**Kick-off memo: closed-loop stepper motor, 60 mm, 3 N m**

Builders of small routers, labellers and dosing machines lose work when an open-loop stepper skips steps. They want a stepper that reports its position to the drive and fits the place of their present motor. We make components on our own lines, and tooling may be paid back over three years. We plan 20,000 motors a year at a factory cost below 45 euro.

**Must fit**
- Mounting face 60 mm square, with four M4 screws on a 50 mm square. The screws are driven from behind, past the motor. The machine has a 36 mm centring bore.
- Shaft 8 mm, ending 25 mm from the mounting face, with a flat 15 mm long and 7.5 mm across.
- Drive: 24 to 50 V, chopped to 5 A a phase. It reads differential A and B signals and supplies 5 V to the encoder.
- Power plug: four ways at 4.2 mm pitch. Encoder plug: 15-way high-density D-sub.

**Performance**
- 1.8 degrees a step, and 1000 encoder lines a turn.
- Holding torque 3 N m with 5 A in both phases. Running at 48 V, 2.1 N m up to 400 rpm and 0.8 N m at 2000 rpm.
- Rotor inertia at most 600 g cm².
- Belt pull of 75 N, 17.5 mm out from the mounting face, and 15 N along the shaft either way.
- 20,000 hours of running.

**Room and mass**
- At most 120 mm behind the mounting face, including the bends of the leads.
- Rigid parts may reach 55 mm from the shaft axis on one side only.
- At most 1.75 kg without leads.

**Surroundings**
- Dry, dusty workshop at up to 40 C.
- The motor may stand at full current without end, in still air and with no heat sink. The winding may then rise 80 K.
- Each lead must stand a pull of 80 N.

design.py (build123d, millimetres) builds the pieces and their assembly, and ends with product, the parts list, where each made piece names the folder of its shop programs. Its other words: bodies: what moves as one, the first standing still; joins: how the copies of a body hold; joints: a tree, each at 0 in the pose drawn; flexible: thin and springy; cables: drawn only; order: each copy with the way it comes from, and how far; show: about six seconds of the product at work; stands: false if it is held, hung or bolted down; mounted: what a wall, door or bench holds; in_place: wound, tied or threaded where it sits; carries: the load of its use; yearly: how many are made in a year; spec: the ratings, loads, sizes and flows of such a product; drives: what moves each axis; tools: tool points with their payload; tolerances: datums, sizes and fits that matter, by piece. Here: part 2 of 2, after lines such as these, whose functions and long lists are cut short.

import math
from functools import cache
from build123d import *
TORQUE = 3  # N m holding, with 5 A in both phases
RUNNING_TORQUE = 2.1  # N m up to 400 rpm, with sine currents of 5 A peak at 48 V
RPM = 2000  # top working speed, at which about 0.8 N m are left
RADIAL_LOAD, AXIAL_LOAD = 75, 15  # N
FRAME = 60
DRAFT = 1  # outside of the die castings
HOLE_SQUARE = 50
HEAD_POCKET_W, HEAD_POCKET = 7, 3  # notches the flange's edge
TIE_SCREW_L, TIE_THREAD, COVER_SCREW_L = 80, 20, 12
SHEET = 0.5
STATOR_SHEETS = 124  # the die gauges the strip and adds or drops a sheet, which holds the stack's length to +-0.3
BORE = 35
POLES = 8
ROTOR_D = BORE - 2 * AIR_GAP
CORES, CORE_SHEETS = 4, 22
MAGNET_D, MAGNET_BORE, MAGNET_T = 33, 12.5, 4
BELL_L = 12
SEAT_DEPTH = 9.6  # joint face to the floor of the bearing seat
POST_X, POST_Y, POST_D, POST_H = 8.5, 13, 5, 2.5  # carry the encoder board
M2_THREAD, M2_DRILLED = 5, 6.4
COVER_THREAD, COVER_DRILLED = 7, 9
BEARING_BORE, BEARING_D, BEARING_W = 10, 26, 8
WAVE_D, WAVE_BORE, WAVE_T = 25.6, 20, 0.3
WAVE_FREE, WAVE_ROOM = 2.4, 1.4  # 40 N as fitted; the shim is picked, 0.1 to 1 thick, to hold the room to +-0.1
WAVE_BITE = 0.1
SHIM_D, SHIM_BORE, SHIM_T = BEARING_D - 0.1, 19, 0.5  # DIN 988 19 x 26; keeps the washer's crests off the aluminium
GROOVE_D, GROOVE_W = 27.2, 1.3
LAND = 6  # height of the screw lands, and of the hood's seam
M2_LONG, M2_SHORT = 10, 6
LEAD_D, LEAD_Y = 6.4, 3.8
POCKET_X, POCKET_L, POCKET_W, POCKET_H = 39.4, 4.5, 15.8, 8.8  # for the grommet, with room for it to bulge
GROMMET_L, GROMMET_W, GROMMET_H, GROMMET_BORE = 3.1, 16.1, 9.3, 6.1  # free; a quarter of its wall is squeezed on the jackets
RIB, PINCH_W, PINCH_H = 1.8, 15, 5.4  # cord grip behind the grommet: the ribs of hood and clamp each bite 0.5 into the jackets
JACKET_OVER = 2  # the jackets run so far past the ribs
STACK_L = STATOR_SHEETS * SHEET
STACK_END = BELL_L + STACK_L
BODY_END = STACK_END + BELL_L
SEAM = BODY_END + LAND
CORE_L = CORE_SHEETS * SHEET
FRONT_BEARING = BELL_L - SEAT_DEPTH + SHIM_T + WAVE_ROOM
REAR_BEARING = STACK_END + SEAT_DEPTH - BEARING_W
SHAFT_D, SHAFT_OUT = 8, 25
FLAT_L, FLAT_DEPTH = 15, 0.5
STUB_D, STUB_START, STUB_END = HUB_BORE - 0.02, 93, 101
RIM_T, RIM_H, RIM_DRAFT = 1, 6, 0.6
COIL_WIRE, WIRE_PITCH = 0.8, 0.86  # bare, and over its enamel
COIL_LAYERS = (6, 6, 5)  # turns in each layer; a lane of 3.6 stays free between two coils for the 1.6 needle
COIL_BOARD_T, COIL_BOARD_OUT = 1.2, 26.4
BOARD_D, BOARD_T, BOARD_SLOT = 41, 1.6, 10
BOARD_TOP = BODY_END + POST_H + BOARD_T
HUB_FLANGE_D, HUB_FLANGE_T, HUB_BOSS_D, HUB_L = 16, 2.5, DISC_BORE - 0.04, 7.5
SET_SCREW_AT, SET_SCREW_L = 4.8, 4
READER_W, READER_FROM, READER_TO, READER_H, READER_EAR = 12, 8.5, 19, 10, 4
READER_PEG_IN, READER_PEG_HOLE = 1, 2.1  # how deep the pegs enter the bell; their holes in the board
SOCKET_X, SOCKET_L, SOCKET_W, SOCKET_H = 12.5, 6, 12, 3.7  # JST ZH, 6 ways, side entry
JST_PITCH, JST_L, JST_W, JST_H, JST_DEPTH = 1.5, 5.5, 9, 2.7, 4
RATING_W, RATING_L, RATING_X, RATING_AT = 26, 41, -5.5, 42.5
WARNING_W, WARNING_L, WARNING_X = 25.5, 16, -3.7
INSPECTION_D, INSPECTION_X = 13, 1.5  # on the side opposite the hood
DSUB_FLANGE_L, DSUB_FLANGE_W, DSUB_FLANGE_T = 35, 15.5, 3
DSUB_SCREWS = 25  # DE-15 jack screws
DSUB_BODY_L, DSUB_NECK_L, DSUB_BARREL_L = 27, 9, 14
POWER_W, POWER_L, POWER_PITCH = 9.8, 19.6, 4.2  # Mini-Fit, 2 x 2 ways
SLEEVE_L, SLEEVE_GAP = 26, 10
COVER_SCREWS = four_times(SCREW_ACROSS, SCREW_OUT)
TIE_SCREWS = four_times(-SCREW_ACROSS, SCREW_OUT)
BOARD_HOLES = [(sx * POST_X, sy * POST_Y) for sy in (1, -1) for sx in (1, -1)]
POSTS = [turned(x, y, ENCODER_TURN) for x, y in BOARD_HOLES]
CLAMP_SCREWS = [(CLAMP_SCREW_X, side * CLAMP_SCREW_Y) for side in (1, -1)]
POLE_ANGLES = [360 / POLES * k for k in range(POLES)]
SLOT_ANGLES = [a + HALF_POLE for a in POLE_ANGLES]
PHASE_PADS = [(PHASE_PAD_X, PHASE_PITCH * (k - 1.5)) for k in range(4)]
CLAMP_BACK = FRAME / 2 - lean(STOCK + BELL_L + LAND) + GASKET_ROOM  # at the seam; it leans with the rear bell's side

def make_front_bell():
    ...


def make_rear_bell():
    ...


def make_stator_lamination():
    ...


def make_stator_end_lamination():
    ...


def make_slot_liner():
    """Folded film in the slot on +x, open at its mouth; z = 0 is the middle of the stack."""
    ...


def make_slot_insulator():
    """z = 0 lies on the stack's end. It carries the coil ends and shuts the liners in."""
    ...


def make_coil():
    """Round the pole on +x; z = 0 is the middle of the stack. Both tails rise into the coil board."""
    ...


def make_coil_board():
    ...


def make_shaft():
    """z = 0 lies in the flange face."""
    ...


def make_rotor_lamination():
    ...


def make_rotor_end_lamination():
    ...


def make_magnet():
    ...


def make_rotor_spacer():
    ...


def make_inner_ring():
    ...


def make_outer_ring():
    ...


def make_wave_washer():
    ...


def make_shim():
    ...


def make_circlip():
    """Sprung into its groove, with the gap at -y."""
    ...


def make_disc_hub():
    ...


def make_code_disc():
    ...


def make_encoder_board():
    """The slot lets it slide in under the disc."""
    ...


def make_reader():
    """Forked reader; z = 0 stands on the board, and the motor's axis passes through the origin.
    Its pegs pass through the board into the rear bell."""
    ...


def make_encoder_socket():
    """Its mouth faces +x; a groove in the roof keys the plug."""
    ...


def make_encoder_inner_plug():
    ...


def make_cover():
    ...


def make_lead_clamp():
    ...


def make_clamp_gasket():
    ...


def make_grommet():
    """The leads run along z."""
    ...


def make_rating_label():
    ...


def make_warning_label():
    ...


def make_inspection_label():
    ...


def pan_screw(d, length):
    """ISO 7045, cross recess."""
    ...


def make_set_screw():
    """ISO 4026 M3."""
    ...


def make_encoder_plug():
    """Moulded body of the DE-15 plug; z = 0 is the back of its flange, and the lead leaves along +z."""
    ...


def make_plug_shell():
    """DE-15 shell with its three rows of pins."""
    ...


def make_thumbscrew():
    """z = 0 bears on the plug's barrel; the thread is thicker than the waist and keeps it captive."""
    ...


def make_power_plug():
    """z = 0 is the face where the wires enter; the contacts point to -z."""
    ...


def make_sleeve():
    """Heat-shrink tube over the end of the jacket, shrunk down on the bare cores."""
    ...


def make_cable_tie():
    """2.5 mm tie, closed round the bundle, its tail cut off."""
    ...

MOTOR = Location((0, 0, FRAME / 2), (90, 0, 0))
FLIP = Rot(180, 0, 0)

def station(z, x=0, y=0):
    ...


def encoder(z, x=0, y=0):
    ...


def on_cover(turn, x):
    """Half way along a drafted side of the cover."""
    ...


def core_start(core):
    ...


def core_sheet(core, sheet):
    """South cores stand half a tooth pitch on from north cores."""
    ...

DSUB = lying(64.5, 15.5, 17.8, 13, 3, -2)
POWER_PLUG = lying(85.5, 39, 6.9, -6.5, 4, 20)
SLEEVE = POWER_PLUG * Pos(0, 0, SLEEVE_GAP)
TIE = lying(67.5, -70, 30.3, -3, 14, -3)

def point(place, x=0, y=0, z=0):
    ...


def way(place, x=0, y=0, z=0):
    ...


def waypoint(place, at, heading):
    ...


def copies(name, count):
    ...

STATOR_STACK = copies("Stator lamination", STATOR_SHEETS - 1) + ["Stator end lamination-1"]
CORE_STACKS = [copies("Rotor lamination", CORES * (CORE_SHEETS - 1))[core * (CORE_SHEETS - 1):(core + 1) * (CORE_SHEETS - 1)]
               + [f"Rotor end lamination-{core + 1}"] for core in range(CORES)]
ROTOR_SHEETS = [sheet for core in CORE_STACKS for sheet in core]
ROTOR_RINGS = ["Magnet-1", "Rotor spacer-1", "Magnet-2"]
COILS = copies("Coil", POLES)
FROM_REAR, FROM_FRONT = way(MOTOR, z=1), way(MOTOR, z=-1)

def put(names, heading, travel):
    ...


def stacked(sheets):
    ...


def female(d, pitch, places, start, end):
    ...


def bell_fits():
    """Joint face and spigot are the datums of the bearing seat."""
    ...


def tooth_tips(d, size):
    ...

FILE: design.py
# Each lead makes one turn beside the motor: (point, heading)
POWER_ROUTE = [
    ((57.5, -81, 22.5), (3, 9, -2)), ((59, -62, 22), (0, 10, 2)), ((59.5, -44.5, 30.5), (0, 8, 6)),
    ((54.5, -32, 43.5), (-5, 4, 8)), ((41.5, -32.5, 57.5), (-7, -4, 6)), ((32, -46, 66), (-3, -9, 3)),
    ((29, -65, 70), (0, -10, 1)), ((31.5, -84, 70), (3, -9, -2)), ((42, -98, 63), (7, -4, -5)),
    ((56.5, -99.5, 51), (7, 3, -7)), ((67, -89, 38), (4, 7, -6)), ((71, -72, 30), (1, 10, -3)),
    ((73, -53, 24.5), (1, 9, -4)), ((76, -35, 17), (2, 9, -3)), ((80, -16, 12), (2, 10, -2)),
]
ENCODER_ROUTE = [
    ((59, -85, 32), (7, 7, -2)), ((65, -69.5, 27), (1, 10, -2)), ((66, -52, 25.5), (0, 10, 1)),
    ((62.5, -35.5, 30.5), (-4, 8, 5)), ((54.5, -25.5, 41.5), (-5, 4, 8)), ((45.5, -24.5, 56.5), (-5, -3, 8)),
    ((38.5, -35, 68), (-3, -8, 5)), ((35, -51.5, 72.5), (0, -10, 1)), ((36.5, -69, 71), (2, -10, -2)),
    ((43.5, -83.5, 64.5), (6, -6, -5)), ((55, -89, 53.5), (7, 0, -8)), ((63.5, -82.5, 40.5), (3, 7, -6)),
    ((67.5, -67, 33.5), (2, 10, -2)), ((70, -50.5, 31.5), (2, 10, -2)), ((73, -35.5, 25), (1, 9, -5)),
]
PHASE_D, SIGNAL_D = 1.4, 0.9  # cores of 0.5 and 0.14 mm2
PHASE_COLOURS = ["black", "blue", "red", "green"]  # A+, B-, A-, B+
PHASE_CAVITIES = [(1, 1), (1, -1), (-1, -1), (-1, 1)]  # Mini-Fit pins 3, 1, 2 and 4, from the wires' side with the latch up
SIGNAL_COLOURS = ["black", "blue", "red", "green", "yellow", "white"]  # A+, A-, +5 V, B-, B+, 0 V
JACKET_END = POCKET_X - RIB - JACKET_OVER
SLACK_X, SLACK_RISE = 27.5, 7  # the signal cores lie in a bow, which leaves them 7 of slack


def cable(d, colour, through):
    return {"d": d, "finish": f"{colour} plastic", "through": through}


def lead(y, turn, fitting, z):
    """A jacket from behind the cord grip to its fitting."""
    hood = [waypoint(MOTOR, (x, y, SEAM), (1, 0, 0)) for x in (JACKET_END, POCKET_X + POCKET_L)]
    coil = [["stator", list(at), list(heading)] for at, heading in turn]
    return cable(LEAD_D, "black", [*hood, *coil, waypoint(fitting, (0, 0, z), (0, 0, -1))])


def leads():
    wires = [lead(-LEAD_Y, POWER_ROUTE, SLEEVE, SLEEVE_L), lead(LEAD_Y, ENCODER_ROUTE, DSUB, DSUB_BODY_L + DSUB_NECK_L)]
    on_board = STACK_END + RIM_H + COIL_BOARD_T
    for (x, y), colour, (u, v), (column, row) in zip(PHASE_PADS, PHASE_COLOURS, ((-1, -1), (-1, 1), (1, -1), (1, 1)), PHASE_CAVITIES):
        core = -LEAD_Y + u * PHASE_D / 2
        wires.append(cable(PHASE_D, colour, [  # straight out of the tab's hole, up the clamp, into the jacket
            waypoint(MOTOR, (x, y, on_board), (0, 0, 1)),
            waypoint(MOTOR, (x, (y + core) / 2, BODY_END + 1.5), (0, (core - y) / 7, 1)),
            waypoint(MOTOR, (JACKET_END, core, SEAM + v * PHASE_D / 2), (1, 0, 0))]))
        wires.append(cable(PHASE_D, colour, [  # jacket, sleeve, plug
            waypoint(SLEEVE, (column * PHASE_D / 2, row * PHASE_D / 2, SLEEVE_L), (0, 0, -1)),
            waypoint(SLEEVE, (column * PHASE_D / 2, row * PHASE_D / 2, 0), (0, 0, -1)),
            waypoint(POWER_PLUG, (column * POWER_PITCH / 2, row * POWER_PITCH / 2, -3), (0, 0, -1))]))
    plug = encoder(BOARD_TOP + SOCKET_H / 2, SOCKET_X + SOCKET_L - JST_DEPTH + JST_L)
    for k, colour in enumerate(SIGNAL_COLOURS):
        wires.append(cable(SIGNAL_D, colour, [
            waypoint(plug, (-2, JST_PITCH * (k - 2.5), 0), (1, 0, 0)),
            waypoint(plug, (0, JST_PITCH * (k - 2.5), 0), (1, 0, 0)),
            waypoint(MOTOR, (SLACK_X, LEAD_Y + 1 + 1.2 * (k - 2.5), SEAM + SLACK_RISE), (1, 0, 0)),
            waypoint(MOTOR, (JACKET_END, LEAD_Y + SIGNAL_D * (k // 2 - 1), SEAM + SIGNAL_D * (k % 2 - 0.5)), (1, 0, 0))]))
    return wires


if __name__ == "__main__":
    stator_sheet, rotor_sheet, rotor_end = make_stator_lamination(), make_rotor_lamination(), make_rotor_end_lamination()
    liner, insulator, coil, magnet = make_slot_liner(), make_slot_insulator(), make_coil(), make_magnet()
    inner_ring, outer_ring, thumbscrew = make_inner_ring(), make_outer_ring(), make_thumbscrew()
    tie_screw, cover_screw = pan_screw(3, TIE_SCREW_L), pan_screw(3, COVER_SCREW_L)
    long_screw, short_screw = pan_screw(2, M2_LONG), pan_screw(2, M2_SHORT)
    assembly = Compound(children=[
        station(BELL_L) * FLIP * make_front_bell(),  # Front bell-1
        station(STACK_END) * make_rear_bell(),  # Rear bell-1
        *[station(BELL_L + k * SHEET) * stator_sheet for k in range(STATOR_SHEETS - 1)],  # Stator lamination
        station(STACK_END - SHEET) * make_stator_end_lamination(),  # Stator end lamination-1
        *[station(BELL_L + STACK_L / 2) * Rot(0, 0, a) * liner for a in SLOT_ANGLES],  # Slot liner
        station(BELL_L) * FLIP * insulator,  # Slot insulator-1
        station(STACK_END) * insulator,  # Slot insulator-2
        *[station(BELL_L + STACK_L / 2) * Rot(0, 0, a) * coil for a in POLE_ANGLES],  # Coil
        station(STACK_END + RIM_H) * make_coil_board(),  # Coil board-1
        *[station(HEAD_POCKET, x, y) * FLIP * tie_screw for x, y in TIE_SCREWS],  # Tie screw
        MOTOR * make_shaft(),  # Shaft-1
        *[core_sheet(core, k) * rotor_sheet for core in range(CORES) for k in range(CORE_SHEETS - 1)],  # Rotor lamination
        *[core_sheet(core, CORE_SHEETS - 1) * rotor_end for core in range(CORES)],  # Rotor end lamination
        *[station(core_start(core) + CORE_L) * magnet for core in (0, 2)],  # Magnet
        station(core_start(1) + CORE_L) * make_rotor_spacer(),  # Rotor spacer-1
        *[station(z) * inner_ring for z in (FRONT_BEARING, REAR_BEARING)],  # Bearing inner ring
        *[station(z) * outer_ring for z in (FRONT_BEARING, REAR_BEARING)],  # Bearing outer ring
        station(FRONT_BEARING - WAVE_ROOM - WAVE_BITE) * make_wave_washer(),  # Wave washer-1
        station(BELL_L - SEAT_DEPTH) * make_shim(),  # Shim-1
        station(REAR_BEARING - GROOVE_W) * make_circlip(),  # Circlip-1
        station(STUB_START) * make_disc_hub(),  # Disc hub-1
        station(STUB_START + HUB_FLANGE_T) * make_code_disc(),  # Code disc-1
        station(STUB_START + SET_SCREW_AT, 0, STUB_D / 2 - FLAT_DEPTH + SET_SCREW_L) * Rot(-90, 0, 0) * make_set_screw(),  # Set screw-1
        encoder(BOARD_TOP - BOARD_T) * make_encoder_board(),  # Encoder board-1
        encoder(BOARD_TOP) * make_reader(),  # Reader-1
        encoder(BOARD_TOP, SOCKET_X) * make_encoder_socket(),  # Encoder socket-1
        encoder(BOARD_TOP + SOCKET_H / 2, SOCKET_X + SOCKET_L - JST_DEPTH) * make_encoder_inner_plug(),  # Encoder inner plug-1
        *[encoder(BOARD_TOP + READER_EAR, x, y) * long_screw for x, y in BOARD_HOLES[:2]],  # Reader screw
        *[encoder(BOARD_TOP, x, y) * short_screw for x, y in BOARD_HOLES[2:]],  # Board screw
        station(BODY_END) * make_cover(),  # Cover-1
        *[station(SEAM, x, y) * cover_screw for x, y in COVER_SCREWS],  # Cover screw
        station(SEAM, POCKET_X + (POCKET_L - GROMMET_L) / 2) * Plane.YZ.location * make_grommet(),  # Grommet-1
        station(SEAM) * FLIP * make_lead_clamp(),  # Lead clamp-1
        station(SEAM, CLAMP_BACK) * Rot(0, -DRAFT, 0) * Plane.YZ.location * FLIP * make_clamp_gasket(),  # Clamp gasket-1
        *[station(BODY_END, x, y) * FLIP * long_screw for x, y in CLAMP_SCREWS],  # Clamp screw
        station(RATING_AT, RATING_X, FRAME / 2) * Rot(-90, 0, 0) * make_rating_label(),  # Rating label-1
        on_cover(0, WARNING_X) * make_warning_label(),  # Warning label-1
        on_cover(90, INSPECTION_X) * make_inspection_label(),  # Inspection label-1
        DSUB * make_encoder_plug(),  # Encoder plug-1
        DSUB * Pos(0, 0, -DSUB_FLANGE_T) * make_plug_shell(),  # Plug shell-1
        *[DSUB * Pos(0, side * DSUB_SCREWS / 2, DSUB_BARREL_L) * thumbscrew for side in (1, -1)],  # Thumbscrew
        POWER_PLUG * make_power_plug(),  # Power plug-1
        SLEEVE * make_sleeve(),  # Sleeve-1
        TIE * make_cable_tie(),  # Cable tie-1
    ])

LOAD_POINT = point(MOTOR, z=FLAT_L / 2 - SHAFT_OUT)
IRON = "electrical steel M400-50A"
DSUB_UNIT = "moulded DE-15 high-density D-sub plug with thumbscrews, 1 A a pin"

product = {
    "name": "Closed-loop stepper motor, 60 mm, 3 N m",
    "yearly": 20000,
    "pieces": {
        "Front bell": {"folder": "front_bell", "material": "aluminium A380", "finish": "black paint"},
        "Rear bell": {"folder": "rear_bell", "material": "aluminium A380", "finish": "black paint",
                      "threads": female(3, 0.5, TIE_SCREWS, 0, BELL_L) + female(3, 0.5, COVER_SCREWS, BELL_L, BELL_L - COVER_THREAD)
                      + female(2, 0.4, POSTS, BELL_L + POST_H, BELL_L + POST_H - M2_THREAD)},
        "Stator lamination": {"folder": "stator_lamination", "material": IRON, "finish": "black paint"},
        "Stator end lamination": {"folder": "stator_end_lamination", "material": IRON, "finish": "black paint"},
        "Slot liner": {"folder": "slot_liner", "material": "PET", "finish": "white plastic", "flexible": True},
        "Slot insulator": {"folder": "slot_insulator", "material": "PA6-GF30", "finish": "white plastic"},
        # Only the wire is bought; it is wound on the poles and varnished
        "Coil": {"bought": f"enamelled copper winding wire {COIL_WIRE}, class B, coil of {sum(COIL_LAYERS)} turns, 5 A",
                 "material": "copper", "finish": "copper", "grams": 11.9},
        "Coil board": {"folder": "coil_board", "material": "FR4", "finish": "green plastic"},
        "Tie screw": {"bought": f"long pan head motor screw M3, {TIE_SCREW_L} long, cross recess, class 8.8", "material": "bolt steel 23MnB4",
                      "finish": "zinc steel", "grams": 4.6,
                      "threads": [{"male": True, "d": 3, "pitch": 0.5, "from": [0, 0, TIE_THREAD - TIE_SCREW_L], "to": [0, 0, -TIE_SCREW_L]}]},
        "Shaft": {"folder": "shaft", "material": "stainless steel 303", "finish": "stainless steel"},
        "Rotor lamination": {"folder": "rotor_lamination", "material": IRON, "finish": "bright steel"},
        "Rotor end lamination": {"folder": "rotor_end_lamination", "material": IRON, "finish": "bright steel"},
        "Magnet": {"bought": f"ring magnet {MAGNET_D} x {MAGNET_BORE} x {MAGNET_T}, neodymium N42SH, 150 C, oriented along, supplied unmagnetised",
                   "material": "neodymium magnet", "finish": "nickel", "grams": 22},
        "Rotor spacer": {"folder": "rotor_spacer", "material": "aluminium 5052-H32", "finish": "aluminium"},
        "Bearing inner ring": {"bought": "BEARING 6000"},
        "Bearing outer ring": {"bought": "BEARING 6000"},
        "Wave washer": {"bought": f"wave spring washer for bearing 6000, {WAVE_D} x {WAVE_BORE} x {WAVE_T}, {WAVE_FREE} high when free, 40 N",
                        "material": "spring steel", "finish": "bright steel", "grams": 0.5, "flexible": True},
        "Shim": {"bought": f"shim ring {SHIM_BORE} x {BEARING_D} x {SHIM_T}, steel, DIN 988", "material": "steel strip, cold rolled",
                 "finish": "steel", "grams": 1},
        "Circlip": {"bought": "bore circlip DIN 472 26 x 1.2, groove 27.2 x 1.3", "material": "spring steel",
                    "finish": "blackened spring steel", "grams": 1.6, "flexible": True},
        "Disc hub": {"folder": "disc_hub", "material": "aluminium 6061-T6", "finish": "aluminium"},
        "Code disc": {"bought": "encoder code disc 25.4, 1000 lines, film, 100 C", "material": "PET", "finish": "grey plastic", "grams": 0.1},
        "Set screw": {"bought": f"ISO4026 M3x{SET_SCREW_L}", "finish": "blackened steel"},
        "Encoder board": {"folder": "encoder_board", "material": "FR4", "finish": "green plastic"},
        "Reader": {"bought": "transmissive optical encoder module, 1000 lines, 2 channels, 5 V 40 mA, 100 kHz, 100 C", "material": "PC",
                   "finish": "black plastic", "grams": 2},
        "Encoder socket": {"bought": "JST ZH socket S6B-ZR-SM4A, 6 ways, 1 A", "material": "PA6", "finish": "white plastic", "grams": 0.3},
        "Encoder inner plug": {"bought": "JST ZH plug ZHR-6 with crimp contacts, 1 A", "material": "PA6", "finish": "white plastic", "grams": 0.2},
        "Reader screw": {"bought": f"ISO7045 M2x{M2_LONG}", "finish": "zinc steel"},
        "Board screw": {"bought": f"ISO7045 M2x{M2_SHORT}", "finish": "zinc steel"},
        "Cover": {"folder": "cover", "material": "aluminium A380", "finish": "black paint",
                  "threads": female(2, 0.4, CLAMP_SCREWS, LAND, LAND + M2_THREAD)},
        "Cover screw": {"bought": f"ISO7045 M3x{COVER_SCREW_L}", "finish": "blackened steel"},
        "Grommet": {"folder": "grommet", "material": "rubber NBR", "finish": "black rubber"},
        "Lead clamp": {"folder": "lead_clamp", "material": "aluminium A380", "finish": "black paint"},
        "Clamp gasket": {"folder": "clamp_gasket", "material": "foam", "finish": "black rubber"},
        "Clamp screw": {"bought": f"ISO7045 M2x{M2_LONG}", "finish": "blackened steel"},
        "Rating label": {"folder": "rating_label", "material": "PET", "finish": "white plastic"},
        "Warning label": {"folder": "warning_label", "material": "PET", "finish": "white plastic"},
        "Inspection label": {"folder": "inspection_label", "material": "PET", "finish": "white plastic"},
        "Encoder plug": {"bought": DSUB_UNIT, "material": "PVC", "finish": "black plastic", "grams": 13},
        "Plug shell": {"bought": DSUB_UNIT, "material": "steel DC01", "finish": "nickel", "grams": 4},
        "Thumbscrew": {"bought": DSUB_UNIT, "material": "PVC", "finish": "black plastic", "grams": 2},
        "Power plug": {"bought": "Mini-Fit 4.2 mm plug, 2 x 2 ways with crimp contacts, 9 A", "material": "PA6", "finish": "#eeeedd plastic", "grams": 2},
        "Sleeve": {"bought": "heat-shrink sleeve 8 mm, 125 C", "material": "HDPE", "finish": "black plastic", "grams": 0.3},
        "Cable tie": {"bought": "cable tie 2.5 x 100, nylon, 80 N", "material": "pa66", "finish": "black plastic", "grams": 0.3, "flexible": True},
    },
    "bodies": {
        "stator": ["Front bell-1"],
        "rotor": ["Shaft-1", *ROTOR_SHEETS, *ROTOR_RINGS, *copies("Bearing inner ring", 2),
                  "Disc hub-1", "Code disc-1", "Set screw-1"],
    },
    "joins": [
        *[[a, b, "press"] for stack in (STATOR_STACK, *CORE_STACKS) for a, b in zip(stack, stack[1:])],  # interlocked by their pegs
        *[[sheet, "Shaft-1", "press"] for sheet in ROTOR_SHEETS[2:]],  # the first two lie over the undercut
        *[[name, sheet, "glue"] for k, name in enumerate(ROTOR_RINGS) for sheet in (CORE_STACKS[k][-1], CORE_STACKS[k + 1][0])],
        *[[name, "Shaft-1", "press"] for name in copies("Bearing inner ring", 2)],
        ["Circlip-1", "Rear bell-1", "snap"],
        *[[name, "Coil board-1", "solder"] for name in COILS],
        *[[name, former, "tie"] for name in COILS for former in copies("Slot insulator", 2)],
        ["Coil board-1", "Slot insulator-2", "glue"],
        ["Code disc-1", "Disc hub-1", "glue"],
        ["Set screw-1", "Disc hub-1", "glue"],  # threadlocker; the other screws take it too and are listed by their threads alone
        ["Reader-1", "Encoder board-1", "solder"],
        ["Encoder socket-1", "Encoder board-1", "solder"],
        ["Encoder inner plug-1", "Encoder socket-1", "press"],  # its contacts and friction lock hold it, and it pulls out by hand
        ["Clamp gasket-1", "Lead clamp-1", "glue"],  # self-adhesive
        ["Rating label-1", STATOR_STACK[STATOR_SHEETS // 2], "glue"],  # it sticks to every sheet under it
        ["Warning label-1", "Cover-1", "glue"],
        ["Inspection label-1", "Cover-1", "glue"],
    ],
    # These fits keep the air gap even
    "tolerances": {"Front bell": bell_fits(), "Rear bell": bell_fits(),
                   "Stator lamination": tooth_tips(BORE, "JS6"), "Stator end lamination": tooth_tips(BORE, "JS6"),
                   "Rotor lamination": tooth_tips(ROTOR_D, "js6"), "Rotor end lamination": tooth_tips(ROTOR_D, "js6")},
    "joints": [{"name": "shaft", "type": "hinge", "on": "stator", "moves": "rotor", "at": point(MOTOR), "axis": FROM_FRONT}],
    # Rated is the running torque at low speed, peak the holding torque. The field of all poles turns all cores; one pair is named
    "drives": [{"joint": "shaft", "by": [STATOR_STACK[10], CORE_STACKS[0][6]], "rated": RUNNING_TORQUE, "peak": TORQUE,
                "speed": 6 * RPM, "brake": False}],
    "tools": [{"on": "Shaft-1", "at": LOAD_POINT, "payload_kg": round(RADIAL_LOAD / 9.81, 1)}],
    # Phases: from the outside drive, 24 to 50 V chopped to 5 A a phase. Power plug (9 A a contact), four 0.5 mm2 cores, coil board;
    #   A+ (pin 3) through coils 1, 3, 5, 7 to A- (pin 2), and B+ (pin 4) through coils 2, 4, 6, 8 to B- (pin 1),
    #   wound in alternate senses, 0.39 ohm a phase. The drive trips on overcurrent; no core is an earth.
    # Encoder: 5 V, 0.1 A from the drive. D-sub pins 2 and 3, encoder lead, inner plug, board, reader and line driver;
    #   A+, A-, B+ and B- return on pins 1, 13, 11 and 12.
    # There is no brake, fan or stop button: the machine's emergency stop cuts the drive's supply.
    "cables": leads(),
    "order": [
        # Stator stack and rotor cores leave their dies interlocked; they are listed sheet by sheet
        {"group": "wound stator", "steps": [
            *stacked(STATOR_STACK),  # then painted outside
            put(copies("Slot liner", POLES), FROM_FRONT, 70),
            put("Slot insulator-1", FROM_FRONT, 10),
            put("Slot insulator-2", FROM_REAR, 10),
            {"put": COILS, "in_place": "wound"},
            # With the board on and its tab masked, the stator is varnished and baked, its bore honed, and washed.
            # Only then is the power lead soldered to the tab
            put("Coil board-1", FROM_REAR, 10)]},
        *[{"group": f"core {k + 1}", "steps": stacked(core)} for k, core in enumerate(CORE_STACKS)],
        {"group": "rotor", "steps": [
            {"put": ["Shaft-1"]},
            put("@core 1", FROM_REAR, 90),
            # The magnets are still blank. A comb in the press takes each core by its teeth and sets it half a pitch on from the last
            *[put(name, FROM_REAR, 80) for k, between in enumerate(ROTOR_RINGS) for name in (between, f"@core {k + 2}")],
            # The rim is now ground between the shaft's centres, washed and oiled
            put(["Bearing inner ring-1", "Bearing outer ring-1"], FROM_FRONT, 45)]},
        {"group": "front end", "steps": [
            {"put": ["Front bell-1"]},
            put("Shim-1", FROM_REAR, 15),  # picked to the gauged length of the stack
            put("Wave washer-1", FROM_REAR, 15)]},
        {"group": "rear end", "steps": [
            {"put": ["Rear bell-1"]},
            put(["Bearing inner ring-2", "Bearing outer ring-2"], FROM_FRONT, 15),
            put("Circlip-1", FROM_FRONT, 10)]},
        {"group": "code wheel", "steps": [
            {"put": ["Disc hub-1"]},
            put("Code disc-1", FROM_REAR, 10)]},
        {"group": "encoder", "steps": [
            {"put": ["Encoder board-1"]},
            put(["Reader-1", "Encoder socket-1"], FROM_REAR, 10)]},
        {"group": "clamp", "steps": [
            {"put": ["Lead clamp-1"]},
            put("Clamp gasket-1", way(MOTOR, x=-1), 10)]},
        {"put": ["@rotor"]},
        put("@rear end", FROM_REAR, 35),  # pressed on by the inner ring, through the bell's hole
        put("@wound stator", FROM_FRONT, 110),  # on a guide sleeve over the front bearing; the blank rotor doesn't pull
        put("@front end", FROM_FRONT, 45),
        put(copies("Tie screw", 4), FROM_FRONT, 85),
        # The closed motor is now magnetised along its axis, by one pulse in a solenoid
        put("@code wheel", FROM_REAR, 12),
        put("Set screw-1", way(MOTOR, y=1), 10),
        # The encoder slides in over the disc's edge, then its pegs drop into the bell
        {"put": ["@encoder"], "path": [way(MOTOR, z=READER_PEG_IN + 0.2), way(encoder(0), y=55)]},
        put(copies("Reader screw", 2) + copies("Board screw", 2), FROM_REAR, 20),
        put("Encoder inner plug-1", way(encoder(0), x=1), 8),
        put("Cover-1", FROM_REAR, 20),
        put(copies("Cover screw", 4), FROM_REAR, 25),
        put("Grommet-1", FROM_FRONT, 10),  # it comes threaded on both leads
        {"put": ["@clamp"], "path": [way(MOTOR, z=-6), way(MOTOR, x=20)]},
        put(copies("Clamp screw", 2), FROM_FRONT, 15),
        put(["Rating label-1", "Warning label-1"], way(MOTOR, y=1), 10),
        put("Inspection label-1", way(MOTOR, x=-1), 10),
        # Plugs and sleeve come fitted to their leads
        {"put": ["Encoder plug-1", "Plug shell-1", *copies("Thumbscrew", 2)], "from": [0, 0, 1], "travel": 40},
        put(["Power plug-1", "Sleeve-1"], [0, 0, 1], 20),
        {"put": ["Cable tie-1"], "in_place": "tied"},
    ],
    "show": [
        {"move": {"shaft": 90}, "seconds": 1},
        {"move": {"shaft": 180}, "seconds": 1},
        {"move": {"shaft": 1260}, "seconds": 2.5, "steady": True},
        {"move": {"shaft": 0}, "seconds": 2},
    ],
    "carries": [{"on": ["Shaft-1"], "newtons": RADIAL_LOAD}],
    "stands": False,
    "mounted": ["Front bell-1"],
    # With 5 A in both phases the winding rises about 65 K in still air, against the 80 K of class B.
    # The watts are the cold copper's heat at rest; hot or at speed the motor takes more
    "spec": {"grams": 1500, "volts": 48, "watts": 20, "mates": [["Front bell-1", f"holes {HOLE_SQUARE}"]],
             "loads": [{"joint": "shaft", "newton_metres": TORQUE},
                       {"on": "Shaft-1", "newtons": RADIAL_LOAD, "way": [0, 0, -1], "at": LOAD_POINT},
                       {"on": "Shaft-1", "newtons": AXIAL_LOAD, "way": FROM_REAR, "at": point(MOTOR, z=-SHAFT_OUT)}]},
}
